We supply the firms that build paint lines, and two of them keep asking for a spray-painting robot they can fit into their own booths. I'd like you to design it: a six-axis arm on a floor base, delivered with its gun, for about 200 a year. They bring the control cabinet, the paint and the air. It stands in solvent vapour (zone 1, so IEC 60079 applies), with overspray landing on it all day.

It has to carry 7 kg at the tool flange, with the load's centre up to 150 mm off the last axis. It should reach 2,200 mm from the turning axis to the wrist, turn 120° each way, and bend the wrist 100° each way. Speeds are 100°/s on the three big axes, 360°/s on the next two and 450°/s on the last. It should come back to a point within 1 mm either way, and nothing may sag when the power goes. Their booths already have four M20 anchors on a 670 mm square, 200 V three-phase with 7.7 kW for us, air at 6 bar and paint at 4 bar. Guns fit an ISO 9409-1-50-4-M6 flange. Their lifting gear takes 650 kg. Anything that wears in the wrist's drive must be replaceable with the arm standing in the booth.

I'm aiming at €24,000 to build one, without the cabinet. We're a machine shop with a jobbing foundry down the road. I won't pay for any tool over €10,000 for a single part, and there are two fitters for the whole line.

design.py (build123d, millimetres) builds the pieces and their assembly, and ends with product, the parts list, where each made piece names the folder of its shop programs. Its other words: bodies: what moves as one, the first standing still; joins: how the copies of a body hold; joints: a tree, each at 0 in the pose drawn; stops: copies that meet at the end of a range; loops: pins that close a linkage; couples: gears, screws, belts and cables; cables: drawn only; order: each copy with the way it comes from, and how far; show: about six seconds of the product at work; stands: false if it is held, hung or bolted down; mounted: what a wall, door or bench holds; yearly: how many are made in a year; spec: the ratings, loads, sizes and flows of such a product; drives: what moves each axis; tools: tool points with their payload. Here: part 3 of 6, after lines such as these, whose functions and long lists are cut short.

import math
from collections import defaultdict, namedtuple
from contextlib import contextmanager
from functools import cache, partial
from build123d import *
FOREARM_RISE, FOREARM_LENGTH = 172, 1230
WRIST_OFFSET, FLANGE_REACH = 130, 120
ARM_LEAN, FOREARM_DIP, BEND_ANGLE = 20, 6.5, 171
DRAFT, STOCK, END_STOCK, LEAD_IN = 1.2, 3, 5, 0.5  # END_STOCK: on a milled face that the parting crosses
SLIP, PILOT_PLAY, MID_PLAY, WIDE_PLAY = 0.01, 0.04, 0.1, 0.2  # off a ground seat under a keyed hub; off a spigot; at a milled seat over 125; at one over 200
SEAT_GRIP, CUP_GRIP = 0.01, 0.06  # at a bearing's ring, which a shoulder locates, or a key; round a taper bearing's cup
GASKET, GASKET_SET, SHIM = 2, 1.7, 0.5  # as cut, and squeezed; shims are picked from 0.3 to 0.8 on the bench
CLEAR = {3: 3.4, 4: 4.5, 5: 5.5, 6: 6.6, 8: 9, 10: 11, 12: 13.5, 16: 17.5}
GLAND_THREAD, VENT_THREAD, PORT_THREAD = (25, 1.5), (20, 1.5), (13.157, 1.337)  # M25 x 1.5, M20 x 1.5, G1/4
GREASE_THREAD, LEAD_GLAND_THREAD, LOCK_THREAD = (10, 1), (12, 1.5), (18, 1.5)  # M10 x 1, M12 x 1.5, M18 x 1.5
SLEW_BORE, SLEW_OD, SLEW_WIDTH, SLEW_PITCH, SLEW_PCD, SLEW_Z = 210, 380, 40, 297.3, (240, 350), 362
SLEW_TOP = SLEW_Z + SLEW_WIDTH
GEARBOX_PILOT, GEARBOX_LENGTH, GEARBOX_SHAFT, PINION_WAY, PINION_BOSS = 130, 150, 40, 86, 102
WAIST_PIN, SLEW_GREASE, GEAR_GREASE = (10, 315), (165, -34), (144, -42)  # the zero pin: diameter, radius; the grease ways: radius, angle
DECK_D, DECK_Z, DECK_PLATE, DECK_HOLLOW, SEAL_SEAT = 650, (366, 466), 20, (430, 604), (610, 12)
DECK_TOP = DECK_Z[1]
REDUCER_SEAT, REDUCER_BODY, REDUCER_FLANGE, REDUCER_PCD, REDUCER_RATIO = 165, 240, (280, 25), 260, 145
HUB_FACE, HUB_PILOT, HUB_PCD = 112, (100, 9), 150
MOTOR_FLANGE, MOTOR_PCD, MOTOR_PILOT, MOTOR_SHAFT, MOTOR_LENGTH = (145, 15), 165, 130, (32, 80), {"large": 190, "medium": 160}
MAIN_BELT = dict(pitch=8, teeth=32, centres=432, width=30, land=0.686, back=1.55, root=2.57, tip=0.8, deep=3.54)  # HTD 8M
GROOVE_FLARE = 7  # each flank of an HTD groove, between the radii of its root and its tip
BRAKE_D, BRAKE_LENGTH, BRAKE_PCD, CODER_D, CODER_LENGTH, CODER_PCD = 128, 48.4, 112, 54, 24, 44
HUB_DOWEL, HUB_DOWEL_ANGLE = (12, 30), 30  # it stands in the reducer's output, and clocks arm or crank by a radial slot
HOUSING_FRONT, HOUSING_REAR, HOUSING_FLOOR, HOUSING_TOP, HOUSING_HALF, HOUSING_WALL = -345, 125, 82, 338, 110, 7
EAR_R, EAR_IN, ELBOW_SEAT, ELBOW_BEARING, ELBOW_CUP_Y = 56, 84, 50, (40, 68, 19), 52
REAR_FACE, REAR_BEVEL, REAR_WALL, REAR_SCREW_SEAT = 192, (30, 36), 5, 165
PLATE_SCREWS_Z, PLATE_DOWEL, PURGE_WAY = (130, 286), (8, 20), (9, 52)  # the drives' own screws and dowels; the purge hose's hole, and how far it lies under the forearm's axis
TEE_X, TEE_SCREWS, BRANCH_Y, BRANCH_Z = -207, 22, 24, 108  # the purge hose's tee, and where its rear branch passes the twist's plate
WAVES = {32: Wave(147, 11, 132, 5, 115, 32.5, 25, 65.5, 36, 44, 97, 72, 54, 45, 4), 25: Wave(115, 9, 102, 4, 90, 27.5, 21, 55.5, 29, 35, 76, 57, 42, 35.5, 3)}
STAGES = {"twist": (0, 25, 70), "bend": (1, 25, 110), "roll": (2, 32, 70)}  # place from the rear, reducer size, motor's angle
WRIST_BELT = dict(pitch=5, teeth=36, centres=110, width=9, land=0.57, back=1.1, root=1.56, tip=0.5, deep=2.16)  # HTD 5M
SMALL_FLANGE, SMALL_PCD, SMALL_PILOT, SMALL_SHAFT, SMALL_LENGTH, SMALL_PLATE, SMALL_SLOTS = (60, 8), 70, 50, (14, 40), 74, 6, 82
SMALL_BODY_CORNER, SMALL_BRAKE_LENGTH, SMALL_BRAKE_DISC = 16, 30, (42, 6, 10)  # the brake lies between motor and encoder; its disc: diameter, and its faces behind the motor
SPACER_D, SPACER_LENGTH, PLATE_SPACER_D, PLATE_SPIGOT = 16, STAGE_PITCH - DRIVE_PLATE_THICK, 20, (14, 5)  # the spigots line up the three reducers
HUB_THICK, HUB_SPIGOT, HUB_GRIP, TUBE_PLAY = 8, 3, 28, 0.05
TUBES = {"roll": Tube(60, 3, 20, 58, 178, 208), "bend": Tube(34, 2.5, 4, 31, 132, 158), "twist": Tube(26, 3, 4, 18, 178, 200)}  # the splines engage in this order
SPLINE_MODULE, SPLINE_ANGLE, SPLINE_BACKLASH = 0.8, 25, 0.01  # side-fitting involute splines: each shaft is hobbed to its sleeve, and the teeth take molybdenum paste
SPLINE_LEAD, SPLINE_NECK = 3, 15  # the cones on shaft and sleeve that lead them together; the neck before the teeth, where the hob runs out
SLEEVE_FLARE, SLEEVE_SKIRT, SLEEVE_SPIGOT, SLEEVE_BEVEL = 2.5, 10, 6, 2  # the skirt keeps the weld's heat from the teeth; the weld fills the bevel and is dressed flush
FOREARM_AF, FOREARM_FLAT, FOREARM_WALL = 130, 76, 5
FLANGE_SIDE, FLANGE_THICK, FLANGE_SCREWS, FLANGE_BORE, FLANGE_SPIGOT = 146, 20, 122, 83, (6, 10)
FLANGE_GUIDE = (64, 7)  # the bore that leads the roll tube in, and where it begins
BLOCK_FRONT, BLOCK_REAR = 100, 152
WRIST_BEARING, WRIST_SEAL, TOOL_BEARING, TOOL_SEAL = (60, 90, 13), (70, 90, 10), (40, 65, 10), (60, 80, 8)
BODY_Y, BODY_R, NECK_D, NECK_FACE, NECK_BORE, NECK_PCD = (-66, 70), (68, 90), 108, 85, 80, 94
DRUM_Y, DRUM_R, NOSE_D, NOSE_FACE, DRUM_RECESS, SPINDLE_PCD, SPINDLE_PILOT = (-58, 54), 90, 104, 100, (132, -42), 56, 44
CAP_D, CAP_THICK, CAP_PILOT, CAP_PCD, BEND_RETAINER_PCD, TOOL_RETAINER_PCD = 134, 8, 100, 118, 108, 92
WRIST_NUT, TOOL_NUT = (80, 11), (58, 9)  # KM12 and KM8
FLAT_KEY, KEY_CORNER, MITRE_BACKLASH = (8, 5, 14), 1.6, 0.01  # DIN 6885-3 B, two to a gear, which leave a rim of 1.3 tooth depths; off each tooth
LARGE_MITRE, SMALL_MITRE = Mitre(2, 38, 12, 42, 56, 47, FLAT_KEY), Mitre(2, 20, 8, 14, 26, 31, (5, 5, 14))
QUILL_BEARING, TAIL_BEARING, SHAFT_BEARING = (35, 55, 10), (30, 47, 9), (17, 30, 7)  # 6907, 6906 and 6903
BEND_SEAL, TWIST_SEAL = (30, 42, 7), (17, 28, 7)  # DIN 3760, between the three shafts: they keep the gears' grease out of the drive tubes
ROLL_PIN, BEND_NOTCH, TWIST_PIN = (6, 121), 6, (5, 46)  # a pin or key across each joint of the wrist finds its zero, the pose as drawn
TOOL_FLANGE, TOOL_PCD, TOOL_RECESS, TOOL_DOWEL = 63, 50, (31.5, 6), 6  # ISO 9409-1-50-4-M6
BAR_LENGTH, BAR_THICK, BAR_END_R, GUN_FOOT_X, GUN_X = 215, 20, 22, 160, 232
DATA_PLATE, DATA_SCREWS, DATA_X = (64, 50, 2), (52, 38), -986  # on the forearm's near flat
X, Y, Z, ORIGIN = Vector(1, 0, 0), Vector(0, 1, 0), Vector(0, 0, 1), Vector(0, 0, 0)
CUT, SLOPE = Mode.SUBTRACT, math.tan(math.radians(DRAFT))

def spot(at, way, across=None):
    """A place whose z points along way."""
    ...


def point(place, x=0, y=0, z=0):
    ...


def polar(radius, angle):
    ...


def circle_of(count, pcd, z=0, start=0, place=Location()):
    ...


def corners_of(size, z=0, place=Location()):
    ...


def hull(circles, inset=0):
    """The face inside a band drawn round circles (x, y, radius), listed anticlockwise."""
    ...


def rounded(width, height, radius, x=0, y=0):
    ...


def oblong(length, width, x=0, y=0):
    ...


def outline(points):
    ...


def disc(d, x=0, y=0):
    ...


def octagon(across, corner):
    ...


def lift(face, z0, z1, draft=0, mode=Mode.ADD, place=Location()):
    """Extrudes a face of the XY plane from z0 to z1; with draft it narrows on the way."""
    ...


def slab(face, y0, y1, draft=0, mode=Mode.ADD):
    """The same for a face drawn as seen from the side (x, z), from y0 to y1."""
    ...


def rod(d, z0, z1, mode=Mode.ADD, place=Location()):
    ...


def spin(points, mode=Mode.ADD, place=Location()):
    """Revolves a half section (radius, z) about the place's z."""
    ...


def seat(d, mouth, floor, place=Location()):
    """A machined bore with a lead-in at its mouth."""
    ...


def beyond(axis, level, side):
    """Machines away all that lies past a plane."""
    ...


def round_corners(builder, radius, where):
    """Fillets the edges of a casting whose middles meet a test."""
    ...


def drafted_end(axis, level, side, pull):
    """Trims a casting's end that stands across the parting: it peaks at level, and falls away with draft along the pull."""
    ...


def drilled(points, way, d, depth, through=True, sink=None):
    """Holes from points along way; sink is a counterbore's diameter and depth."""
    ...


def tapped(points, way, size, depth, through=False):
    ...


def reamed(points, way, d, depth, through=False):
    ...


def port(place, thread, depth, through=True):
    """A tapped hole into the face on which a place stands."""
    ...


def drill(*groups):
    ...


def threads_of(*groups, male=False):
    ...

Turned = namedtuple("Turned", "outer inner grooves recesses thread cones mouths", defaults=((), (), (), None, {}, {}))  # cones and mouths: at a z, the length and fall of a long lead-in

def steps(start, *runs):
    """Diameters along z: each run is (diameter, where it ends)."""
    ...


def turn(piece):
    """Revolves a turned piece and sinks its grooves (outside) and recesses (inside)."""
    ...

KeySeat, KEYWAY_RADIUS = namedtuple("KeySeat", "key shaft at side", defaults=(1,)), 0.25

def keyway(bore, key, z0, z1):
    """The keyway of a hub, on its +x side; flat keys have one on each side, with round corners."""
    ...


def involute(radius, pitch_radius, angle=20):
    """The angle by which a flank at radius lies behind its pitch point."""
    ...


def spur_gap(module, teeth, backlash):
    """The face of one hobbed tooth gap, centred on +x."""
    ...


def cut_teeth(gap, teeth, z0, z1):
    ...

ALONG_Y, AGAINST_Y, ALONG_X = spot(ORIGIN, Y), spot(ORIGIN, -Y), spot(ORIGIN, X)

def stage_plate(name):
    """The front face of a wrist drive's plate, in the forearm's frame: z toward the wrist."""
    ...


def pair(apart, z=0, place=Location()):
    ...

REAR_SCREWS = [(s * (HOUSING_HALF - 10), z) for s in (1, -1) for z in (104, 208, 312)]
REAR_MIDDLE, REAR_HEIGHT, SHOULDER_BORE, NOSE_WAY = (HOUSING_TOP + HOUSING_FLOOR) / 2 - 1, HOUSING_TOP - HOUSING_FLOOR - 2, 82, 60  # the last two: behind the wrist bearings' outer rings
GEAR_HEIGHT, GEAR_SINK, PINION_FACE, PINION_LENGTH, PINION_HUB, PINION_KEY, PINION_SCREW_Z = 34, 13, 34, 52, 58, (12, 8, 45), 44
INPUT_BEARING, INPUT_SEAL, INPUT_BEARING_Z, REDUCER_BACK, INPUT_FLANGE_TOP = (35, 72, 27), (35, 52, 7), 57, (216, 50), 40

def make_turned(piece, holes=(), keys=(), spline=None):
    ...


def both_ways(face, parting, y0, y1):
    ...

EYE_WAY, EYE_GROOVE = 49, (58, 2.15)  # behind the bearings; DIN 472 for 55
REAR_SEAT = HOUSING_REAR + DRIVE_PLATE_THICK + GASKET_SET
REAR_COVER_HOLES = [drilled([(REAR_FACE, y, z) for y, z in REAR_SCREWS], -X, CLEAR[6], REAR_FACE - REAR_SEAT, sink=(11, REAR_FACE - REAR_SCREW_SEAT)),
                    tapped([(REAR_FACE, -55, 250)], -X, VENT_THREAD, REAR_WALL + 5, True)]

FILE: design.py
@cache
def rear_cover_body(wall=0):
    """The elbow's rear cover from outside, or with a wall the room inside it."""
    top, face = HOUSING_TOP - 2 - wall * 1.4, REAR_FACE - wall
    with BuildPart() as body:
        lift(hull(rounded(2 * HOUSING_HALF, REAR_HEIGHT, 10, 0, REAR_MIDDLE), wall), REAR_SEAT - STOCK, face, DRAFT, place=ALONG_X)
        slab(outline([(REAR_FACE - 2 * REAR_BEVEL[0], top + REAR_BEVEL[1]), (REAR_FACE + REAR_BEVEL[0], top - 2 * REAR_BEVEL[1]), (REAR_FACE + REAR_BEVEL[0], top + REAR_BEVEL[1])]), -HOUSING_TOP, HOUSING_TOP, mode=CUT)
        if wall:
            round_corners(body, 3, lambda p: abs(p.X - face) < 0.01)
            for y, z in REAR_SCREWS:
                lift(hull(oblong(30, 19, y + math.copysign(6, y), z)), REAR_SEAT - STOCK, REAR_FACE, -1, CUT, ALONG_X)
            lift(disc(40, *tuple(REAR_COVER_HOLES[1].points[0])[1:]), REAR_FACE, face - 5, 10, CUT, ALONG_X)
    return body.part


@cache
def rear_cover_casting():
    with BuildPart() as casting:
        add(rear_cover_body())
        add(rear_cover_body(REAR_WALL), mode=CUT)
    return casting.part


def make_elbow_cover():
    with BuildPart() as cover:
        add(rear_cover_casting())
        beyond(X, REAR_SEAT, -1)
        drill(*REAR_COVER_HOLES)
    return cover.part


# ======== Wrist drives ========
SPACER = Turned(steps(0, (SPACER_D, SPACER_LENGTH)), steps(0, (CLEAR[8], SPACER_LENGTH)))
PLATE_SPACER = Turned(steps(-PLATE_SPIGOT[1], (PLATE_SPIGOT[0] - 0.02, 0), (PLATE_SPACER_D, SPACER_LENGTH), (PLATE_SPIGOT[0] - 0.02, SPACER_LENGTH + PLATE_SPIGOT[1])),
                      steps(-PLATE_SPIGOT[1], (10, SPACER_LENGTH + PLATE_SPIGOT[1])))
PULLEY_COLLAR, PULLEY_LENGTH, PULLEY_BELT_Z = (-4, 2), 15, 8


def pulley_od(belt):
    return round(belt["pitch"] * belt["teeth"] / math.pi - 2 * belt["land"], 2)


def groove_flank(belt):
    """The +y side of the HTD groove on +x: the middle of its root, both ends of its flank, and the middle and end of its tip's radius."""
    rim, root, tip = pulley_od(belt) / 2, belt["root"], belt["tip"]
    along, aside, centre = Vector(polar(1, GROOVE_FLARE)), Vector(polar(1, GROOVE_FLARE + 90)), X * (rim - belt["deep"] + root)
    foot = centre + aside * (root + tip)
    nose = foot + along * (math.sqrt((rim - tip) ** 2 - foot.dot(aside) ** 2) - foot.dot(along))
    return [centre - X * root, centre + aside * root, nose - aside * tip, nose + (nose.normalized() - aside).normalized() * tip, nose.normalized() * rim]


def pulley_groove(belt):
    floor, *side = groove_flank(belt)
    side.append(side[-1] + side[-1].normalized())
    other = [Vector(p.X, -p.Y) for p in side]
    edges = [edge for a, b, c, d, e in (side, other) for edge in (Edge.make_line(a, b), Edge.make_three_point_arc(b, c, d), Edge.make_line(d, e))]
    return Face(Wire([Edge.make_three_point_arc(other[0], floor, side[0]), *edges, Edge.make_line(side[-1], other[-1])]))


def wave_pulley(size):
    wave = WAVES[size]
    return (Turned(steps(PULLEY_COLLAR[0], (62, PULLEY_COLLAR[1]), (pulley_od(WRIST_BELT), PULLEY_LENGTH)), steps(PULLEY_COLLAR[0], (wave.hub + 0.02, 0), (wave.bore + 1, PULLEY_LENGTH))),
            drilled(circle_of(6, wave.hub_pcd, PULLEY_LENGTH), -Z, CLEAR[wave.hub_screw], PULLEY_LENGTH))


def make_wave_pulley(size):  # HTD 5M
    blank, holes = wave_pulley(size)
    with BuildPart() as pulley:
        turn(blank)
        cut_teeth(pulley_groove(WRIST_BELT), WRIST_BELT["teeth"], PULLEY_COLLAR[1], PULLEY_LENGTH)
        drill(holes)
    return pulley.part


def tube_hub(name):
    """The roll's hub has a spigot for its tube; the two inner tubes sit in sockets."""
    wave, tube = WAVES[STAGES[name][1]], TUBES[name]
    bore, end = tube.d - 2 * tube.wall, tube.shoulder + HUB_GRIP
    outer, inner = ([(tube.d, tube.shoulder), (bore - TUBE_PLAY, end)], [(44, end)]) if name == "roll" else ([(tube.d + 8, end)], [(bore, tube.shoulder), (tube.d + TUBE_PLAY, end)])
    return (Turned(steps(-HUB_SPIGOT, (wave.shaft + 5 - PILOT_PLAY, 0), (wave.out_pcd + 14, HUB_THICK), *outer), steps(-HUB_SPIGOT, (wave.shaft + 1, 1.5), *inner)),
            [drilled(circle_of(12, wave.out_pcd, HUB_THICK), -Z, CLEAR[wave.screw], HUB_THICK)])


def tube_rear(name):
    """Where a drive tube meets its hub, measured from the wrist's centre."""
    return FOREARM_LENGTH + stage_plate(name).position.X - WAVES[STAGES[name][1]].face - TUBES[name].shoulder


def spline_sizes(name):
    """Diameters: the shaft's neck and the tips of its teeth, the sleeve's bore and the relief behind its teeth."""
    root, bore, tips = (SPLINE_MODULE * (TUBES[name].teeth + k) for k in (-2.5, -1, 2))
    return [round(d, 1) for d in (root - 0.1, tips, round(2 * bore) / 2, tips + 0.6)]


def spline_flank(name, play=0):
    """Points up the +y flank of the shaft's tooth gap on +x."""
    teeth = TUBES[name].teeth
    r = SPLINE_MODULE * teeth / 2
    return [Vector(polar(p, math.degrees(math.pi / 2 / teeth + play / 2 / r + involute(p, r, SPLINE_ANGLE)))) for p in (r + SPLINE_MODULE * k for k in (-0.7, -0.45, -0.1, 0.3, 0.7, 1.15))]


def spline_gap(name):
    """One hobbed gap of a shaft, centred on +x."""
    flank, root = spline_flank(name, SPLINE_BACKLASH), Vector(TUBES[name].teeth / 2 - 1.25, 0.3) * SPLINE_MODULE
    return between_flanks(flank, [Vector(p.X, -p.Y) for p in flank], root, Vector(root.X, -root.Y))


def sleeve_flanks(name):
    """Both sides of the broached space that takes the shaft's first tooth, from inside the bore outward."""
    flank = spline_flank(name)
    return flank, [Vector(p.X, -p.Y).rotate(Axis.Z, 360 / TUBES[name].teeth) for p in flank]


def between_flanks(flank, other, *floor):
    feet = [flank[0], *floor, other[0]]
    return Face(Wire([*(Edge.make_line(a, b) for a, b in zip(feet, feet[1:])), Edge.make_spline(other), Edge.make_line(other[-1], flank[-1]), Edge.make_spline(flank[::-1])]))


def spline_neck(name):
    """The neck's section from the teeth forward, as (radius, z); its two cones run on into the air."""
    (neck, tips, _, _), start = spline_sizes(name), TUBES[name].start
    foot, rim, run = neck / 2, neck / 2 + 1.2 * (tips - neck) / 2, 1.2 * SPLINE_LEAD
    near, far = start - SPLINE_LEAD, start - SPLINE_NECK + SPLINE_LEAD
    return [(rim, near + run), (foot, near), (foot, far), (rim, far - run)]


def cut_spline(name):
    """The neck and teeth on the tail of a wrist shaft."""
    tube = TUBES[name]
    spin(spline_neck(name), CUT)
    cut_teeth(spline_gap(name), tube.teeth, tube.start - SPLINE_LEAD - 1, tube.end)


def tube_front(name):
    return TUBES[name].end + SLEEVE_SKIRT


def tube_sleeve(name):
    """The blank of the splined sleeve that is welded into a drive tube's front end."""
    tube, (_, _, bore, relief) = TUBES[name], spline_sizes(name)
    mouth, end = tube.start - SPLINE_LEAD, tube_front(name) + SLEEVE_SPIGOT
    return Turned(steps(mouth, (tube.d, tube_front(name)), (tube.d - 2 * tube.wall - TUBE_PLAY, end)), steps(mouth, (bore, tube.end), (relief, end)),
                  cones={tube_front(name): (SLEEVE_BEVEL, SLEEVE_BEVEL)}, mouths={mouth: (SPLINE_LEAD, SLEEVE_FLARE)})


def make_sleeve(name):
    tube = TUBES[name]
    with BuildPart() as sleeve:
        turn(tube_sleeve(name))
        cut_teeth(between_flanks(*sleeve_flanks(name)), tube.teeth, tube.start - SPLINE_LEAD, tube.end)
    return sleeve.part


def make_drive_tube(name):
    tube = TUBES[name]
    with BuildPart() as part:
        rod(tube.d, tube_front(name), tube_rear(name))
        rod(tube.d - 2 * tube.wall, tube_front(name), tube_rear(name), CUT)
    return part.part


# ======== Forearm ========
FOREARM_ENDS = (BLOCK_REAR + FLANGE_THICK - FOREARM_LENGTH, HOUSING_FRONT - FLANGE_THICK)
FOREARM_SECTION = octagon(FOREARM_AF, (FOREARM_AF - FOREARM_FLAT) / 2)
FOREARM_HOLLOW = octagon(FOREARM_AF - 2 * FOREARM_WALL, (FOREARM_AF - FOREARM_FLAT) / 2 - 3)
FLANGE_EDGE, FLANGE_PLUG = rounded(FLANGE_SIDE, FLANGE_SIDE, 12), FOREARM_AF - 2 * FOREARM_WALL - 0.3
FLANGE_HOLES = drilled(corners_of((FLANGE_SCREWS, FLANGE_SCREWS), FLANGE_THICK), -Z, CLEAR[10], FLANGE_THICK)
FLANGE_PURGE_HOLE = drilled([(0, PURGE_WAY[1], FLANGE_THICK + FLANGE_SPIGOT[1])], -Z, PURGE_WAY[0], FLANGE_THICK + FLANGE_SPIGOT[1])  # at the wrist's end the block closes it
BLOCK_HOLES = tapped(corners_of((FLANGE_SCREWS, FLANGE_SCREWS), BLOCK_REAR), -Z, 10, 23)
BLOCK_NIPPLE = spot((FLANGE_SIDE / 2, 0, ROLL_PIN[1]), X)  # it greases the roll's bearing; with the nipple out, the roll's zero pin goes in here
BLOCK_PORT_HOLES = [reamed([BLOCK_NIPPLE.position], -X, ROLL_PIN[0], (FLANGE_SIDE - SHOULDER_BORE) / 2, True), port(BLOCK_NIPPLE, GREASE_THREAD, 8, False)]
DATA_AT = spot((-FOREARM_AF / 2, 0, DATA_X), -X, Z)
DATA_HOLES = tapped(corners_of(DATA_SCREWS, 0, DATA_AT), X, 4, FOREARM_WALL, True)
ROLL_BEARING_Z = BLOCK_REAR - FLANGE_SPIGOT[0] - WRIST_BEARING[2]


def make_forearm_tube():
    with BuildPart() as tube:
        lift(outline(FOREARM_SECTION), *FOREARM_ENDS)
        lift(outline(FOREARM_HOLLOW), *FOREARM_ENDS, mode=CUT)
        drill(DATA_HOLES)
    return tube.part


def spigot(d, foot, tip):
    s = math.copysign(LEAD_IN, tip - foot)
    spin([(0, foot), (d / 2, foot), (d / 2, tip - s), (d / 2 - LEAD_IN, tip), (0, tip)])


def make_forearm_flange():
    with BuildPart() as flange:
        lift(hull(FLANGE_EDGE), 0, FLANGE_THICK)
        spigot(WRIST_BEARING[1] - PILOT_PLAY, 0, -FLANGE_SPIGOT[0])
        spigot(FLANGE_PLUG, FLANGE_THICK, FLANGE_THICK + FLANGE_SPIGOT[1])
        rod(FLANGE_BORE, -FLANGE_SPIGOT[0], FLANGE_GUIDE[1], CUT)
        seat(FLANGE_GUIDE[0], FLANGE_THICK + FLANGE_SPIGOT[1], 0)
        seat(FLANGE_GUIDE[0], FLANGE_GUIDE[1], FLANGE_THICK)
        drill(FLANGE_HOLES, FLANGE_PURGE_HOLE)
    return flange.part


def make_wrist_block():
    with BuildPart() as block:
        lift(hull(FLANGE_EDGE), BLOCK_FRONT, BLOCK_REAR)
        rod(SHOULDER_BORE, BLOCK_FRONT, BLOCK_REAR, CUT)
        seat(WRIST_BEARING[1], BLOCK_REAR, ROLL_BEARING_Z - SHIM)
        seat(WRIST_SEAL[1], BLOCK_FRONT, BLOCK_FRONT + WRIST_SEAL[2])
        drill(BLOCK_HOLES, *BLOCK_PORT_HOLES)
    return block.part


# ======== Wrist: shafts are measured from where their axes cross ========
def key_seats(gear, sign=1, apex=0):
    if gear.key == FLAT_KEY:
        return [KeySeat(gear.key, gear.bore, apex + sign * (gear.back - 2 - gear.key[2] / 2), side) for side in (1, -1)]
    return [KeySeat(gear.key, gear.bore, apex + sign * (gear.back - 1 - gear.key[2] / 2))]


def tail(name):
    """The last run of a shaft that a drive tube turns."""
    return spline_sizes(name)[1], TUBES[name].end


def tail_cone(name):
    neck, tips, _, _ = spline_sizes(name)
    return {TUBES[name].end: (SPLINE_LEAD, (tips - neck) / 2)}


LARGE_NOSE, LARGE_END, SMALL_NOSE, QUILL_BEARING_Z, SHAFT_BEARING_Z = 31.5, 29.5, 15, 56, 33
TAIL_BEARING_Z, TWIST_BEARING_Z, PAIR_WIDTH = 96, 77, 2 * SHAFT_BEARING[2]  # the rear bearings stand well back, to take the overhung gears' moment
LARGE_SEAT, SMALL_SEAT = ((gear.bore - SLIP, gear.back + SHIM) for gear in (LARGE_MITRE, SMALL_MITRE))  # a shim behind each gear sets its mesh
SHAFT_END = SMALL_NOSE + 0.3  # short of the gear's nose, so that the end screw holds the gear
END_HOLE, FAR_END_HOLE = tapped([(0, 0, SHAFT_END)], Z, 4, 10), tapped([(0, 0, WRIST_OFFSET - SHAFT_END)], -Z, 4, 10)
QUILL_FLANGE_TOP, BEND_BEARING_Z, SPINDLE_FACE = NECK_FACE + 8, BODY_Y[1] - WRIST_BEARING[2], WRIST_OFFSET + DRUM_RECESS[1]
TOOL_BEARING_Z, FAR_BEARING_Z = NOSE_FACE - TOOL_BEARING[2], SPINDLE_FACE + 2 - PAIR_WIDTH
SMALL_CLIP = (31.4, SHAFT_BEARING_Z - 1.3, SHAFT_BEARING_Z)  # DIN 472 for 30
ROLL_NUT_Z = ROLL_BEARING_Z + WRIST_BEARING[2]
QUILL_SEAT_END, TAIL_SEAT_END, TWIST_SEAT_END = QUILL_BEARING_Z + QUILL_BEARING[2], TAIL_BEARING_Z + TAIL_BEARING[2], TWIST_BEARING_Z + SHAFT_BEARING[2]
BEND_SEAL_Z, TWIST_SEAL_Z = TAIL_SEAT_END + 1 + BEND_SEAL[2], TWIST_SEAT_END + 1 + TWIST_SEAL[2]  # their backs, behind the rear bearings
BEND_TRACK_END, TWIST_TRACK_END, TRACK_CONE = BEND_SEAL_Z + 3, TWIST_SEAL_Z + 3, (2, 0.4)  # a cone eases each lip onto its track
ROLL_QUILL = Turned(steps(51, (66, NECK_FACE - 6), (NECK_BORE - PILOT_PLAY, NECK_FACE), (NECK_D, QUILL_FLANGE_TOP), (WRIST_SEAL[0], ROLL_BEARING_Z), (WRIST_BEARING[0], ROLL_NUT_Z + WRIST_NUT[1]), tail("roll")),
                    steps(51, (QUILL_BEARING[1], QUILL_SEAT_END), (TAIL_BEARING[1] + 1, TAIL_BEARING_Z - 1), (TAIL_BEARING[1], TAIL_SEAT_END + 1), (BEND_SEAL[1], BEND_SEAL_Z), (38, TUBES["roll"].end)),
                    [(57, ROLL_NUT_Z - 4, ROLL_NUT_Z)], [(EYE_GROOVE[0], QUILL_BEARING_Z - EYE_GROOVE[1], QUILL_BEARING_Z)],
                    (WRIST_BEARING[0], 2, ROLL_NUT_Z + WRIST_NUT[1], ROLL_NUT_Z), tail_cone("roll"), {TUBES["roll"].end: (5, 2.5)})
ROLL_QUILL_HOLES = drilled(circle_of(6, NECK_PCD, QUILL_FLANGE_TOP), -Z, CLEAR[5], QUILL_FLANGE_TOP - NECK_FACE)
ROLL_PIN_HOLE = reamed([(WRIST_SEAL[0] / 2, 0, ROLL_PIN[1])], -X, ROLL_PIN[0], 8)
BEND_QUILL = Turned(steps(LARGE_END, LARGE_SEAT, (46, 50), (39, QUILL_BEARING_Z), (QUILL_BEARING[0] + SEAT_GRIP, QUILL_SEAT_END), (34, TAIL_BEARING_Z), (TAIL_BEARING[0] + SEAT_GRIP, BEND_TRACK_END), tail("bend")),
                    steps(LARGE_END, (SHAFT_BEARING[1], TWIST_SEAT_END), (TWIST_SEAL[1], TWIST_SEAL_Z), (18, TUBES["bend"].end)), recesses=[SMALL_CLIP], cones={BEND_TRACK_END: TRACK_CONE, **tail_cone("bend")})
TWIST_SHAFT = Turned(steps(SHAFT_END, SMALL_SEAT, (SHAFT_BEARING[0] + SEAT_GRIP, SHAFT_BEARING_Z + PAIR_WIDTH), (20, TWIST_BEARING_Z), (SHAFT_BEARING[0] + SEAT_GRIP, TWIST_TRACK_END), tail("twist")),
                     cones={TWIST_TRACK_END: TRACK_CONE, **tail_cone("twist")})
BEND_SPINDLE = Turned(steps(LARGE_END, LARGE_SEAT, (WRIST_BEARING[0], BODY_Y[1]), (WRIST_SEAL[0], SPINDLE_FACE), (SPINDLE_PILOT - PILOT_PLAY, SPINDLE_FACE + 5)),
                      steps(LARGE_END, (SHAFT_BEARING[1], FAR_BEARING_Z + PAIR_WIDTH), (25, SPINDLE_FACE + 5)), [(57, BEND_BEARING_Z, BEND_BEARING_Z + 4)], [SMALL_CLIP],
                      (WRIST_BEARING[0], 2, LARGE_SEAT[1], BEND_BEARING_Z))
LARGE_TURN, SMALL_TURN = 180 / LARGE_MITRE.teeth, 180 / SMALL_MITRE.teeth  # half a tooth
BEND_SPINDLE_HOLES = tapped(circle_of(6, SPINDLE_PCD, SPINDLE_FACE, BEND_ANGLE - LARGE_TURN), -Z, 5, 12)
CROSS_SHAFT = Turned(steps(SHAFT_END, SMALL_SEAT, (SHAFT_BEARING[0] + SEAT_GRIP, SHAFT_BEARING_Z + PAIR_WIDTH), (20, FAR_BEARING_Z),
                           (SHAFT_BEARING[0] + SEAT_GRIP, WRIST_OFFSET - SMALL_SEAT[1]), (SMALL_SEAT[0], WRIST_OFFSET - SHAFT_END)))
TOOL_SPINDLE = Turned(steps(SHAFT_END, SMALL_SEAT, (22, TOOL_BEARING_Z - 11), (TOOL_BEARING[0], NOSE_FACE), (48, NOSE_FACE + 2.5), (TOOL_SEAL[0], NOSE_FACE + 11), (TOOL_FLANGE, FLANGE_REACH)),
                      steps(SHAFT_END, (0, FLANGE_REACH - TOOL_RECESS[1]), (TOOL_RECESS[0], FLANGE_REACH)), [(37.6, TOOL_BEARING_Z, TOOL_BEARING_Z + 3)], thread=(TOOL_BEARING[0], 1.5, TOOL_BEARING_Z - 11, TOOL_BEARING_Z))
TOOL_SPINDLE_HOLES = [tapped(circle_of(4, TOOL_PCD, FLANGE_REACH, 45 - SMALL_TURN), -Z, 6, 10), reamed(circle_of(1, TOOL_PCD, FLANGE_REACH, -SMALL_TURN), -Z, TOOL_DOWEL, 8)]
SHAFT_SPLINES = {"Roll quill": "roll", "Bend quill": "bend", "Twist shaft": "twist"}
SHAFT_KEYS = {"Bend quill": key_seats(LARGE_MITRE), "Twist shaft": key_seats(SMALL_MITRE), "Bend spindle": key_seats(LARGE_MITRE),
              "Cross shaft": key_seats(SMALL_MITRE) + key_seats(SMALL_MITRE, -1, WRIST_OFFSET), "Tool spindle": key_seats(SMALL_MITRE)}
BEND_RETAINER = Turned(steps(0, (124, WRIST_SEAL[2] + 2)), steps(0, (SHOULDER_BORE, 2), (WRIST_SEAL[1], WRIST_SEAL[2] + 2)))
BEND_RETAINER_HOLES = drilled(circle_of(6, BEND_RETAINER_PCD, WRIST_SEAL[2] + 2), -Z, CLEAR[5], WRIST_SEAL[2] + 2)
TOOL_RETAINER = Turned(steps(0, (NOSE_D, TOOL_SEAL[2] + 2)), steps(0, (57, 2), (TOOL_SEAL[1], TOOL_SEAL[2] + 2)))
TOOL_RETAINER_HOLES = drilled(circle_of(6, TOOL_RETAINER_PCD, TOOL_SEAL[2] + 2, 30), -Z, CLEAR[4], TOOL_SEAL[2] + 2, sink=(8, 4.5))
RETAINER_PIN_HOLE = drilled([(TWIST_PIN[1], 0, TOOL_SEAL[2] + 2)], -Z, TWIST_PIN[0] + 1, TOOL_SEAL[2] + 2)
CAP_GROOVE = (CAP_PILOT - 3.1, -4.5, -2)  # for a 2 mm cord
WRIST_CAP = Turned(steps(-7, (CAP_PILOT - PILOT_PLAY, 0), (CAP_D, CAP_THICK)), steps(-7, (CAP_PILOT - 10, 3), (0, CAP_THICK)), [CAP_GROOVE])
WRIST_CAP_HOLES = drilled(circle_of(6, CAP_PCD, CAP_THICK), -Z, CLEAR[4], CAP_THICK, sink=(8, 4.5))
BODY_NECK_HOLES = tapped(circle_of(6, NECK_PCD, NECK_FACE, 0, ALONG_X), -X, 5, 11)
BODY_CAP_HOLES = tapped(circle_of(6, CAP_PCD, -BODY_Y[0], 0, AGAINST_Y), Y, 4, 9)
BODY_RETAINER_HOLES = tapped(circle_of(6, BEND_RETAINER_PCD, BODY_Y[1], 0, ALONG_Y), -Y, 5, 11)
BODY_ROOM_Y, NECK_DEPTH = (-50, 46), 30
BODY_PORTS, DRUM_PORTS = [spot((0, 20, s * (BODY_R[1] - 4)), Z * s) for s in (1, -1)], [spot((s * DRUM_R, 0, 0), X * s) for s in (1, -1)]  # flush plugs: grease goes in at one, and out at the other
BODY_GREASE_HOLES, DRUM_GREASE_HOLES = ([port(at, GREASE_THREAD, 14) for at in ports] for ports in (BODY_PORTS, DRUM_PORTS))
ZERO_NOTCH = oblong(5 * BEND_NOTCH, BEND_NOTCH, DRUM_R + 1.5 * BEND_NOTCH)  # in the rims of body and drum
BODY_NOTCH, DRUM_NOTCH = spot((0, BODY_Y[1], 0), Y, Z), Rot(0, -BEND_ANGLE, 0) * spot((0, DRUM_Y[0], 0), -Y, Z)


@cache
def wrist_body_outside():
    near, far, neck = BODY_Y[0] - END_STOCK, BODY_Y[1] + END_STOCK, NECK_FACE + END_STOCK
    with BuildPart() as body:
        spin([(0, near), (BODY_R[0], near), (BODY_R[0] + 2, near + 22), (BODY_R[1], far - 32), (BODY_R[1], far), (0, far)], place=ALONG_Y)
        rod(NECK_D, 0, neck, place=ALONG_X)
        lift(outline([(0, -45), (0, 45), (BODY_Y[0] + 2, 42), (BODY_Y[0] + 1, 0), (BODY_Y[0] + 2, -42)]), 0, neck, place=ALONG_X)  # the flat that runs from the cap to the flange
        for axis, level, side in ((Y, near + 0.2, -1), (Y, far - 0.2, 1), (X, neck - 0.2, 1)):
            drafted_end(axis, level, side, Z)
    return body.part


@cache
def wrist_body_casting():
    near, far = BODY_ROOM_Y
    with BuildPart() as casting:
        add(wrist_body_outside())
        spin([(0, BODY_Y[0] - 5), (CAP_PILOT / 2 - STOCK, BODY_Y[0] - 5), (CAP_PILOT / 2 - STOCK, near), (BODY_R[0] - 10, near + 4), (BODY_R[1] - 12, far - 6), (BODY_R[1] - 18, far),
              (SHOULDER_BORE / 2 - STOCK, far), (SHOULDER_BORE / 2 - STOCK, BODY_Y[1] + 5), (0, BODY_Y[1] + 5)], CUT, ALONG_Y)
        rod(NECK_BORE - 2 * STOCK, 0, NECK_FACE + 5, CUT, ALONG_X)
    return casting.part


def make_wrist_body():
    with BuildPart() as body:
        add(wrist_body_casting())
        beyond(Y, BODY_Y[0], -1)
        beyond(Y, BODY_Y[1], 1)
        rod(2 * NECK_FACE, NECK_FACE, NECK_FACE + 10, CUT, ALONG_X)
        seat(NECK_BORE, NECK_FACE, NECK_DEPTH, ALONG_X)
        seat(CAP_PILOT, -BODY_Y[0], -BODY_ROOM_Y[0] - 5, AGAINST_Y)
        seat(WRIST_BEARING[1], BODY_Y[1], BEND_BEARING_Z - SHIM, ALONG_Y)
        rod(SHOULDER_BORE, BODY_ROOM_Y[1] - 1, BODY_Y[1], CUT, ALONG_Y)
        lift(hull(ZERO_NOTCH), 0, -BEND_NOTCH, 0, CUT, BODY_NOTCH)
        drill(BODY_NECK_HOLES, BODY_CAP_HOLES, BODY_RETAINER_HOLES, *BODY_GREASE_HOLES)
    return body.part


DRUM_ROOM_Y, DRUM_ROOM_R = (DRUM_RECESS[1] + 10, 38), 78
DRUM_SPINDLE_HOLES = drilled(circle_of(6, SPINDLE_PCD, DRUM_RECESS[1], 0, ALONG_Y), Y, CLEAR[5], DRUM_ROOM_Y[0] - DRUM_RECESS[1])
DRUM_CAP_HOLES = tapped(circle_of(6, CAP_PCD, DRUM_Y[1], 0, ALONG_Y), -Y, 4, 9)
DRUM_NOSE_HOLES = tapped(circle_of(6, TOOL_RETAINER_PCD, NOSE_FACE, 30), -Z, 4, 9)
DRUM_PIN_HOLE = reamed([(TWIST_PIN[1], 0, NOSE_FACE)], -Z, TWIST_PIN[0], 8)


@cache
def drum_outside():
    with BuildPart() as drum:
        both_ways(disc(2 * DRUM_R), 0, DRUM_Y[0] - STOCK, DRUM_Y[1] + STOCK)
        fillet(drum.edges().filter_by(GeomType.CIRCLE).sort_by(Axis.Y)[-1], 16)
        rod(NOSE_D, 0, NOSE_FACE + END_STOCK)
        drafted_end(Z, NOSE_FACE + END_STOCK - 0.2, 1, Y)
        slab(disc(DRUM_RECESS[0] - 2 * STOCK), DRUM_Y[0] - STOCK, DRUM_RECESS[1] - STOCK, 3, CUT)
    return drum.part


@cache
def drum_casting():
    near, far = DRUM_ROOM_Y
    with BuildPart() as casting:
        add(drum_outside())
        spin([(0, near), (DRUM_ROOM_R - 6, near), (DRUM_ROOM_R, near + 6), (DRUM_ROOM_R, far - 6), (DRUM_ROOM_R - 6, far), (CAP_PILOT / 2 - STOCK, far), (CAP_PILOT / 2 - STOCK, DRUM_Y[1] + 5), (0, DRUM_Y[1] + 5)], CUT, ALONG_Y)
        rod(NOSE_WAY - 2 * STOCK, 0, NOSE_FACE + 5, CUT)
    return casting.part


def make_wrist_drum():
    with BuildPart() as drum:
        add(drum_casting())
        beyond(Y, DRUM_Y[0], -1)
        beyond(Y, DRUM_Y[1], 1)
        beyond(Z, NOSE_FACE, 1)
        seat(DRUM_RECESS[0], DRUM_Y[0], DRUM_RECESS[1], ALONG_Y)
        seat(SPINDLE_PILOT, DRUM_RECESS[1], DRUM_ROOM_Y[0] + 1, ALONG_Y)
        seat(CAP_PILOT, DRUM_Y[1], DRUM_ROOM_Y[1] - 1, ALONG_Y)
        seat(TOOL_BEARING[1], NOSE_FACE, TOOL_BEARING_Z - SHIM)
        rod(NOSE_WAY, DRUM_ROOM_R - 14, NOSE_FACE, CUT)
        lift(hull(ZERO_NOTCH), 0, -BEND_NOTCH, 0, CUT, DRUM_NOTCH)
        drill(DRUM_SPINDLE_HOLES, DRUM_CAP_HOLES, DRUM_NOSE_HOLES, DRUM_PIN_HOLE, *DRUM_GREASE_HOLES)
    return drum.part


BAR_EDGE, BAR_SINK = [(0, 0, TOOL_FLANGE / 2 + 2), (BAR_LENGTH, 0, BAR_END_R)], 8
GUN_SCREWS, FLUID_REGULATOR_SCREWS = [(GUN_FOOT_X, s * 13) for s in (1, -1)], [(BAR_LENGTH, s * 11) for s in (1, -1)]
BAR_HOLES = [drilled(circle_of(4, TOOL_PCD, BAR_THICK, 45), -Z, CLEAR[6], BAR_THICK, sink=(11, BAR_SINK)), reamed([(TOOL_PCD / 2, 0, BAR_THICK)], -Z, TOOL_DOWEL, BAR_THICK, True),
             drilled([(*p, BAR_THICK) for p in GUN_SCREWS + FLUID_REGULATOR_SCREWS], -Z, CLEAR[5], BAR_THICK), reamed([(TWIST_PIN[1], 0, BAR_THICK)], -Z, TWIST_PIN[0], BAR_THICK, True)]


def make_gun_bar():
    with BuildPart() as bar:
        lift(hull(BAR_EDGE), 0, BAR_THICK)
        spigot(TOOL_RECESS[0] - PILOT_PLAY, 0, -4)
        drill(*BAR_HOLES)
    return bar.part


# ======== Standard parts ========
CAP_HEAD = {3: (5.5, 2.5), 4: (7, 3), 5: (8.5, 4), 6: (10, 5), 8: (13, 6), 10: (16, 8), 12: (18, 10), 16: (24, 14)}  # ISO 4762: head, key
BUTTON_HEAD = {4: (7.6, 2.2, 2.5), 5: (9.5, 2.75, 3), 6: (10.5, 3.3, 4)}  # ISO 7380: head, height, key
HEXAGON = {8: (13, 5.3, 6.8), 10: (16, 6.4, 8.4), 16: (24, 10, 14.8)}  # ISO 4017 and 4032: across flats, head, nut


def hexagon(across):
    return outline([polar(across / math.sqrt(3), 60 * k) for k in range(6)])


def make_screw(standard, d, length):
    tip = min(0.6, 0.12 * d)
    with BuildPart() as screw:
        spin([(0, -length), (d / 2 - tip, -length), (d / 2, tip - length), (d / 2, 0), (0, 0)])
        if standard == "ISO4762":
            head, key = CAP_HEAD[d]
            spin([(0, 0), (head / 2, 0), (head / 2, 0.9 * d), (head / 2 - 0.09 * d, d), (0, d)])
            lift(hexagon(key), 0.45 * d, d, mode=CUT)
        elif standard == "ISO7380":
            head, high, key = BUTTON_HEAD[d]
            spin([(0, 0), (head / 2, 0), (head / 2, 0.15 * high), (0.45 * head, 0.4 * high), (0.34 * head, 0.75 * high), (0.2 * head, high), (0, high)])
            lift(hexagon(key), 0.35 * high, high, mode=CUT)
        elif standard == "ISO4017":
            lift(hexagon(HEXAGON[d][0]), 0, HEXAGON[d][1])
        elif standard == "ISO4026":
            lift(hexagon(d / 2), -0.39 * length, 0, mode=CUT)
    return screw.part


def make_nut(d):
    with BuildPart() as nut:
        lift(hexagon(HEXAGON[d][0]), 0, HEXAGON[d][2])
        rod(d, 0, HEXAGON[d][2], CUT)
    return nut.part


def make_lock_nut(d):
    across, _, high = HEXAGON[d]
    with BuildPart() as nut:
        lift(hexagon(across), 0, high)
        lift(disc(across - 1), high, high + 0.3 * d, 20)
        rod(d, 0, 2 * high, CUT)
    return nut.part


def make_o_ring(bore, cord):
    with BuildPart() as ring:
        Torus((bore + cord) / 2, cord / 2)
    return ring.part


def make_spun(*points):
    with BuildPart() as part:
        spin(points)
    return part.part


def make_ring(bore, od, width):
    return make_spun((bore / 2, 0), (od / 2, 0), (od / 2, width), (bore / 2, width))


def make_dowel(d, length):
    return make_spun((0, 0), (0.4 * d, 0), (d / 2, d / 10), (d / 2, length - d / 10), (0.4 * d, length), (0, length))


def make_key(width, height, length):
    with BuildPart() as key:
        lift(outline(corners_of((length, width))) if (width, height, length) == FLAT_KEY else hull(oblong(length, width)), 0, height)
    return key.part


def make_circlip(groove, thick, lug):
    with BuildPart() as clip:
        rod(groove, 0, thick)
        lift(disc(groove - 1.2 * lug, 0, -0.12 * lug), 0, thick, mode=CUT)
        for side in (1, -1):
            eye = polar(groove / 2 - 0.55 * lug, side * math.degrees(2.2 * lug / groove) - 90)
            lift(disc(0.9 * lug, *eye), 0, thick)
            lift(disc(0.38 * lug, *eye), 0, thick, mode=CUT)
        lift(outline([(x * 0.55 * lug, -y * groove) for x, y in ((1, 0), (1, 1), (-1, 1), (-1, 0))]), 0, thick, mode=CUT)
    return clip.part


def make_ring_nut(d, od, thick):
    with BuildPart() as nut:
        spin([(d / 2, 0), (od / 2 - 3, 0), (od / 2, 2), (od / 2, thick), (d / 2, thick)])
        for k in range(4):
            lift(outline(corners_of((5, 6))), 0, thick, mode=CUT, place=Rot(0, 0, 90 * k) * Pos(od / 2, 0))
    return nut.part


def ring_rim(size, outer):
    """The side of a bearing's ring that sits in its seat, from the top down, with its corners broken."""
    bore, od, width = size
    rim, edge = (od / 2, -0.3) if outer else (bore / 2, 0.3)
    return [(rim + edge, width), (rim, width - 0.3), (rim, 0.3), (rim + edge, 0)]


def make_ball_ring(size, outer):
    """The outer ring is drawn with the balls, which run in the inner one's groove."""
    bore, od, width = size
    track = round(bore + 0.32 * (od - bore), 1) / 2 + (0.25 if outer else 0)
    return make_spun(*ring_rim(size, outer), (track, 0), (track, 0.4 * width), (track - 0.08 * width, 0.45 * width), (track - 0.08 * width, 0.55 * width), (track, 0.6 * width), (track, width))


def crossed_section(size, outer, pitch=None):
    """One ring of a crossed roller bearing; the inner one is drawn with the rollers."""
    bore, od, width = size
    track = (pitch or (bore + od) / 2) / 2 + (0.125 if outer else -0.125)
    return [*ring_rim(size, outer), (track, 0), (track, width / 4), (track + width / 4, width / 2), (track, 0.75 * width), (track, width)]


def make_taper_ring(outer):
    bore, od, width = ELBOW_BEARING
    if outer:
        return make_spun(*ring_rim((bore, od, 14.5), True), (28.24, 0), (31.82, 14.5))
    return make_spun(*ring_rim(ELBOW_BEARING, False), (23, 0), (23, 1.5), (28.57, 1.5), (31.78, 14.5), (27, 17), (27, width))


def make_shaft_seal(bore, od, width):
    """The air side lies on z = 0."""
    case = [(0.93, 0), (1, 0.1), (1, 0.9), (0.93, 1), (0.76, 1), (0.72, 0.95), (0.72, 0.28)]
    lip = [(0.3, 0.28), (0.25, 0.42), (0.36, 0.6), (0.36, 0.88), (0.23, 0.95), (0, 0.72), (0.2, 0.28), (0.22, 0)]
    return make_spun(*[((bore + a * (od - bore)) / 2, b * width) for a, b in case], *[(bore / 2 + a * width, b * width) for a, b in lip])

def make_waist_seal():
    r, deep, lip = SEAL_SEAT[0] / 2, SEAL_SEAT[1], SLEW_Z - DECK_Z[0] - 0.3
    return make_spun((r, 0), (r, deep), (r - 10, deep), (r - 10, 0), (r - 2, lip), (r, lip), (r - 6, 0))


# ======== Bought drive parts ========
SLEW = (SLEW_BORE, SLEW_OD, SLEW_WIDTH)
SLEW_INNER_HOLES = tapped(circle_of(16, SLEW_PCD[0]), Z, 12, SLEW_WIDTH, True)
SLEW_OUTER_HOLES = drilled(circle_of(16, SLEW_PCD[1]), Z, 14, SLEW_WIDTH, sink=(20, 13))
SLEW_GREASE_HOLES = [drilled([(*polar(*SLEW_GREASE), z)], way, 3, SLEW_WIDTH / 2, False) for z, way in ((SLEW_WIDTH, -Z), (SLEW_WIDTH / 2, polar(-1, SLEW_GREASE[1])))]


def make_slew_ring(outer):
    with BuildPart() as ring:
        spin(crossed_section(SLEW, outer, SLEW_PITCH))
        drill(*([SLEW_OUTER_HOLES, *SLEW_GREASE_HOLES] if outer else [SLEW_INNER_HOLES]))
    return ring.part


MAIN_KEY, BRAKE_KEY, SMALL_KEY = (10, 8, 45), (6, 6, 14), (5, 5, 25)
PINION_Z, GEARBOX_FLANGE, GEARBOX_SLEEVE = SLEW_TOP + 1.5, (140, 18), (48, 61, 140)
GEARBOX_KEY = KeySeat(PINION_KEY, GEARBOX_SHAFT, PINION_Z - DECK_TOP + PINION_LENGTH / 2)
GEARBOX_HOLES = [drilled(circle_of(4, MOTOR_PCD), Z, CLEAR[10], GEARBOX_FLANGE[1]), tapped(circle_of(4, MOTOR_PCD, GEARBOX_LENGTH, 45), -Z, 10, 20, True)]


def make_gearbox_case():
    with BuildPart() as case:
        rod(GEARBOX_PILOT - MID_PLAY, -8, 0)
        lift(hull(rounded(GEARBOX_FLANGE[0], GEARBOX_FLANGE[0], 20)), 0, GEARBOX_FLANGE[1], place=Rot(0, 0, 45))  # turned from the motor's flange, so that its screws are reached from above
        rod(132, GEARBOX_FLANGE[1], GEARBOX_LENGTH - 20)
        lift(hull(rounded(MOTOR_FLANGE[0], MOTOR_FLANGE[0], 12)), GEARBOX_LENGTH - 20, GEARBOX_LENGTH)
        rod(GEARBOX_SHAFT + 0.2, -8, 20, CUT)
        rod(42, 20, GEARBOX_LENGTH, CUT)
        rod(100.4, 19.8, GEARBOX_SLEEVE[1] - 0.5, CUT)
        rod(GEARBOX_SLEEVE[0] + 0.2, 20, GEARBOX_SLEEVE[2] + 0.2, CUT)
        seat(MOTOR_PILOT, GEARBOX_LENGTH, GEARBOX_LENGTH - 6)
        drill(*GEARBOX_HOLES)
    return case.part


def make_gearbox_output():
    tip, back = PINION_Z - DECK_TOP, GEARBOX_SLEEVE[1] - 0.7
    return make_turned(Turned(steps(tip, (GEARBOX_SHAFT - 0.01, 20), (100, back)), steps(tip, (0, 29.8), (24.2, back))), keys=[GEARBOX_KEY])


def make_gearbox_input():
    d, low, top = GEARBOX_SLEEVE
    with BuildPart() as sleeve:
        turn(Turned(steps(30, (24, low), (d, top)), steps(30, (0, low + 7), (MOTOR_SHAFT[0], top))))
        keyway(MOTOR_SHAFT[0], MAIN_KEY, low + 7, top)
    return sleeve.part


REDUCER_DEPTH, REDUCER_OUTPUT, HUB_SCREW_SEAT, MAIN_PULLEY_Z = 47, 204, 15, 95
REDUCER_KEY = KeySeat(MAIN_KEY, MOTOR_SHAFT[0], MAIN_PULLEY_Z + 27)


def make_reducer_case():
    with BuildPart() as case:
        turn(Turned(steps(-REDUCER_DEPTH, (REDUCER_BODY - PILOT_PLAY, 0), REDUCER_FLANGE, (REDUCER_BACK[0] - PILOT_PLAY, REDUCER_BACK[1])), steps(-REDUCER_DEPTH, (REDUCER_OUTPUT + 0.2, REDUCER_BACK[1])),
                    recesses=[(REDUCER_OUTPUT + 10.2, -20.1, 20.1)]))
        drill(drilled(circle_of(12, REDUCER_PCD, 0, 15), Z, CLEAR[12], REDUCER_FLANGE[1]))
    return case.part


def make_reducer_output():
    face, back = HUB_FACE - REDUCER_SEAT, REDUCER_BACK[1] - 1
    with BuildPart() as output:
        turn(Turned(steps(face - 8, (HUB_PILOT[0] - PILOT_PLAY, face), (REDUCER_OUTPUT, -20), (REDUCER_OUTPUT + 10, 20), (REDUCER_OUTPUT, back)), steps(face - 8, (0, -40.2), (42.2, back))))
        drill(drilled(circle_of(6, HUB_PCD, back), -Z, CLEAR[16], back - face, sink=(26, back - HUB_SCREW_SEAT)), reamed(circle_of(1, HUB_PCD, face, HUB_DOWEL_ANGLE), Z, HUB_DOWEL[0], 17))
    return output.part


def make_reducer_input():
    return make_turned(Turned(steps(-40, (42, INPUT_BEARING_Z), (INPUT_BEARING[0] + SEAT_GRIP, MAIN_PULLEY_Z), (MOTOR_SHAFT[0] - 0.01, MAIN_PULLEY_Z + 54))), keys=[REDUCER_KEY])


def wave_end(wave):
    return wave.face + 1 - wave.length


def wave_output_holes(wave):
    return tapped(circle_of(12, wave.out_pcd, wave.face), -Z, wave.screw, 2 * wave.screw)


def wave_input_holes(wave):
    return tapped(circle_of(6, wave.hub_pcd, wave_end(wave)), Z, wave.hub_screw, 2 * wave.hub_screw)


def make_wave_housing(wave):
    with BuildPart() as housing:
        turn(Turned(steps(-wave.depth, (wave.body - PILOT_PLAY, 0), (wave.flange, wave.thick), (wave.body, wave.face - 1)), steps(-wave.depth, (wave.shaft + 0.9, 2), (wave.out + 0.9, wave.face - 1)),
                    recesses=[(wave.out + 6.9, 7.8, 13.2)]))
        drill(drilled(circle_of(12, wave.pcd, 0, 15), Z, CLEAR[wave.screw], wave.thick))
    return housing.part


def make_wave_output(wave):
    return make_turned(Turned(steps(2.3, (wave.out, 8), (wave.out + 6, 13), (wave.out, wave.face)), steps(2.3, (wave.shaft + 0.9, wave.face - HUB_SPIGOT - 0.5), (wave.shaft + 5, wave.face))), [wave_output_holes(wave)])


def make_wave_input(wave):
    end = wave_end(wave)
    return make_turned(Turned(steps(end, (wave.hub, -wave.depth - 0.4), (wave.shaft, wave.face + 1)), steps(end, (wave.bore, wave.face + 1))), [wave_input_holes(wave)])


FLIP = Rot(180, 0, 0)
POWER_SOCKET, BRAKE_SOCKET, PLUG_LENGTH = (70, 40), (0, -46), 18
POWER_THREAD, WRIST_POWER_THREAD, SIGNAL_THREAD, BRAKE_THREAD = (24, 1.5), (17, 1), (12, 1), (8, 1)  # no plug fits another kind of lead's socket
MOTOR_KEY, SMALL_MOTOR_KEY = KeySeat(MAIN_KEY, MOTOR_SHAFT[0], 53), KeySeat(SMALL_KEY, SMALL_SHAFT[0], 24)
BRAKE_BORE, BRAKE_DISC, CODER_BORE, CODER_HUB, CODER_WEB = 20, 9, 8, 15, 2
BRAKE_HOLES = [tapped(circle_of(2, CODER_PCD, BRAKE_LENGTH), -Z, 3, 9), port(Pos(*BRAKE_SOCKET, BRAKE_LENGTH), BRAKE_THREAD, 7, False)]
CODER_SOCKET = tapped([(0, 0, CODER_LENGTH)], -Z, SIGNAL_THREAD, 7)
WRIST_SOCKETS = [port(Pos(x, y, CODER_LENGTH), thread, 9, False) for x, y, thread in ((-13, 0, WRIST_POWER_THREAD), (13, 0, SIGNAL_THREAD), (4, 18, BRAKE_THREAD))]


def motor_rear(size):
    return Pos(0, 0, -MOTOR_LENGTH[size]) * FLIP


def brake_key(size):
    return KeySeat(BRAKE_KEY, BRAKE_BORE, -MOTOR_LENGTH[size] - 10)


def motor_holes(size):
    return [tapped(circle_of(3, BRAKE_PCD, 0, 90, motor_rear(size)), Z, 6, 14), tapped([point(motor_rear(size), *POWER_SOCKET)], Z, POWER_THREAD, 10)]


def make_motor_case(size):
    """The flange's face lies on z = 0, and the shaft points along z."""
    length = MOTOR_LENGTH[size]
    with BuildPart() as case:
        rod(MOTOR_PILOT - MID_PLAY, 0, 3.5)
        lift(hull(rounded(MOTOR_FLANGE[0], MOTOR_FLANGE[0], 12)), 0, -MOTOR_FLANGE[1])
        lift(outline(octagon(130, 28)), -MOTOR_FLANGE[1], -length)
        lift(disc(30, *POWER_SOCKET), 0, -34, place=motor_rear(size))
        rod(35.1, -length, 3.5, CUT)
        rod(71, 29.9 - length, -29.9, CUT)
        drill(drilled(circle_of(4, MOTOR_PCD, 0, 45), -Z, CLEAR[10], MOTOR_FLANGE[1]), *motor_holes(size))
    return case.part


def coder_hole(size):
    return tapped([(0, 0, CODER_WEB - CODER_HUB - BRAKE_LENGTH - MOTOR_LENGTH[size])], Z, 3, 8)


def make_motor_shaft(size):
    rear = -MOTOR_LENGTH[size]
    return make_turned(Turned(steps(coder_hole(size).points[0].Z, (CODER_BORE - 0.01, rear - BRAKE_LENGTH - 1), (12, rear - BRAKE_LENGTH + 2), (BRAKE_BORE - 0.01, rear - 0.1), (35, rear + 30), (70, -30), (35, 6), (MOTOR_SHAFT[0] - 0.01, MOTOR_SHAFT[1]))),
                       [coder_hole(size)], [MOTOR_KEY, brake_key(size)])


def make_brake_body():
    with BuildPart() as body:
        turn(Turned(steps(BRAKE_DISC + 0.2, (BRAKE_D - 1, BRAKE_DISC + 7), (BRAKE_D, BRAKE_LENGTH)), steps(BRAKE_DISC + 0.2, (35, BRAKE_LENGTH))))
        for p in circle_of(3, BRAKE_PCD, 0, 90):
            rod(10, 0, BRAKE_DISC + 1, place=Pos(p))
        drill(drilled(circle_of(3, BRAKE_PCD, 0, 90), Z, 6.4, BRAKE_LENGTH), *BRAKE_HOLES)
    return body.part


def make_brake_disc():
    with BuildPart() as rotor:
        turn(Turned(steps(0.1, (100, BRAKE_DISC + 0.1), (34, 20)), steps(0.1, (BRAKE_BORE, 20))))
        keyway(BRAKE_BORE, BRAKE_KEY, 0, 20)
    return rotor.part


def make_coder_case():
    with BuildPart() as case:
        turn(Turned(steps(0, (CODER_D, CODER_LENGTH)), steps(0, (14.1, CODER_HUB + 0.5), (7, CODER_LENGTH)), recesses=[(37, 7.9, 10.1)]))
        drill(drilled(circle_of(2, CODER_PCD), Z, CLEAR[3], CODER_LENGTH))
        rod(SIGNAL_THREAD[0], CODER_LENGTH - CODER_SOCKET.depth, CODER_LENGTH, CUT)
    return case.part


def make_coder_disc():
    return make_turned(Turned(steps(1, (14, 8), (36, 10), (14, CODER_HUB)), steps(1, (CODER_BORE, CODER_HUB - CODER_WEB), (CLEAR[3], CODER_HUB))))


def make_wrist_motor_case():
    with BuildPart() as case:
        rod(SMALL_PILOT - PILOT_PLAY, 0, 3)
        lift(hull(rounded(SMALL_FLANGE[0], SMALL_FLANGE[0], 8)), 0, -SMALL_FLANGE[1])
        lift(outline(octagon(SMALL_FLANGE[0], SMALL_BODY_CORNER)), -SMALL_FLANGE[1], -SMALL_LENGTH)
        rod(15.1, -SMALL_LENGTH, 3, CUT)
        rod(33, 11.9 - SMALL_LENGTH, -13.9, CUT)
        drill(drilled(circle_of(4, SMALL_PCD, 0, 45), -Z, CLEAR[4], SMALL_FLANGE[1]))
    return case.part


def make_wrist_motor_shaft():
    d, near, far = SMALL_BRAKE_DISC
    return make_turned(Turned(steps(1 - SMALL_LENGTH - SMALL_BRAKE_LENGTH, (15, -SMALL_LENGTH - far), (d, -SMALL_LENGTH - near), (15, 12 - SMALL_LENGTH), (32, -14), (15, 4), (SMALL_SHAFT[0] - 0.01, SMALL_SHAFT[1]))),
                       keys=[SMALL_MOTOR_KEY])


def make_wrist_brake():
    """It stands on the motor's rear face, and is drawn released: without current its springs clamp the disc on the motor's shaft."""
    d, near, far = SMALL_BRAKE_DISC
    with BuildPart() as brake:
        lift(outline(octagon(SMALL_FLANGE[0], SMALL_BODY_CORNER)), 0, SMALL_BRAKE_LENGTH)
        rod(16, 0, SMALL_BRAKE_LENGTH, CUT)
        rod(d + 1, near - 0.2, far + 0.2, CUT)
    return brake.part


def make_wrist_coder():
    return make_turned(Turned(steps(0, (CODER_D, CODER_LENGTH))), WRIST_SOCKETS)


def make_plug(thread, d):
    return make_turned(Turned(steps(-5, (thread[0], 0), (d, PLUG_LENGTH - 7), (d - 4, PLUG_LENGTH))))


Pulley = namedtuple("Pulley", "belt flange rim width hub length bore key screw screw_length")
MAIN_PULLEY = Pulley(MAIN_BELT, 87, 2, 36, 60, 54, MOTOR_SHAFT[0], MAIN_KEY, 8, 12)
SMALL_PULLEY = Pulley(WRIST_BELT, 62, 1.5, 14, 34, 23, SMALL_SHAFT[0], SMALL_KEY, 5, 8)


def pulley_holes(pulley):
    return tapped([(0, pulley.hub / 2, (pulley.width + pulley.length) / 2)], -Y, pulley.screw, (pulley.hub - pulley.bore) / 2, True)


def make_stock_pulley(pulley):
    with BuildPart() as part:
        turn(Turned(steps(0, (pulley.flange, pulley.rim), (pulley_od(pulley.belt), pulley.width - pulley.rim), (pulley.flange, pulley.width), (pulley.hub, pulley.length)), steps(0, (pulley.bore, pulley.length))))
        cut_teeth(pulley_groove(pulley.belt), pulley.belt["teeth"], pulley.rim, pulley.width - pulley.rim)
        keyway(pulley.bore, pulley.key, 0, pulley.length)
        drill(pulley_holes(pulley))
    return part.part


def make_belt(belt):
    """The belt's back as it lies on its pulleys; its teeth are left out."""
    wheels = [(x, 0, pulley_od(belt) / 2) for x in (belt["centres"], 0)]
    with BuildPart() as band:
        lift(hull(wheels, -belt["back"]), -belt["width"] / 2, belt["width"] / 2)
        lift(hull(wheels), -belt["width"] / 2, belt["width"] / 2, mode=CUT)
    return band.part


MITRE_SET_HOLE = tapped([(0, LARGE_MITRE.hub / 2, LARGE_MITRE.back - 2.9)], -Y, 3, (LARGE_MITRE.hub - LARGE_MITRE.bore) / 2, True)


def make_mitre(gear, nose, holes):
    """The cones meet at the origin; a tooth stands on +x."""
    r, slant = gear.module * gear.teeth / 2, gear.module / math.sqrt(2)
    toe = 1 - gear.face / (r * math.sqrt(2))
    heel = Plane((0, 0, 2 * r), x_dir=(1, 0, -1), z_dir=(1, 0, 1)) * spur_gap(gear.module, gear.teeth * math.sqrt(2), MITRE_BACKLASH)
    gap = Solid.make_loft([heel.outer_wire().scale(k, about=(0, 0, 0)) for k in (toe - 0.05, 1.03)], ruled=True)
    with BuildPart() as mitre:
        spin([(gear.bore / 2, nose), (2 * r * toe - nose, nose), ((r + slant) * toe, (r - slant) * toe), (r + slant, r - slant), (r - 3 * slant, r + 3 * slant),
              (gear.hub / 2, r + 3 * slant), (gear.hub / 2, gear.back), (gear.bore / 2 + 0.4, gear.back), (gear.bore / 2, gear.back - 0.4)])
        add([gap.rotate(Axis.Z, 360 * (k + 0.5) / gear.teeth) for k in range(gear.teeth)], mode=CUT)
        keyway(gear.bore, gear.key, 0, gear.back)
        if holes:
            drill(*holes)
    return mitre.part


# ======== Bought fittings and electrics ========
BATTERY_BOX, BATTERY_OUTLET, BATTERY_OUTLETS = (108, 58, 32), (10, 6), [(20 * (k - 1.5), -16) for k in range(4)]
TEE_D, TEE_REACH, TEE_Z, TEE_FOOT = 15, 20, 8, 10
TEE_HOLES = tapped(pair(TEE_SCREWS, 0, Rot(0, 0, 90)), Z, 3, TEE_FOOT, True)
AIR_LINE_Z, REGULATOR_HALF, ELBOW_REACH, BULKHEAD, FLOW_STEM, SWITCH_BODY = 32, 23, (16, 24), 24, 50, (36, 48)


def male(thread, length):
    return threads_of(tapped([ORIGIN], -Z, thread, length), male=True)


def make_fitting(thread, length, across, body, bore):
    """A threaded fitting that seats on z = 0: a hexagon, then a round body (diameter, end) with its bores."""
    with BuildPart() as fitting:
        turn(Turned(steps(-length, (thread[0], 0), body), steps(-length, *bore)))
        lift(hexagon(across), 0, 6)
        if bore[0][0]:
            rod(bore[0][0], 0, 6, CUT)
    return fitting.part


def make_vent():
    with BuildPart() as vent:
        add(make_fitting(VENT_THREAD, 8, 26, (24, 13), [(10, 10), (0, 13)]))
        drill(drilled(circle_of(1, 26, 8), -X, 3, 26))
    return vent.part
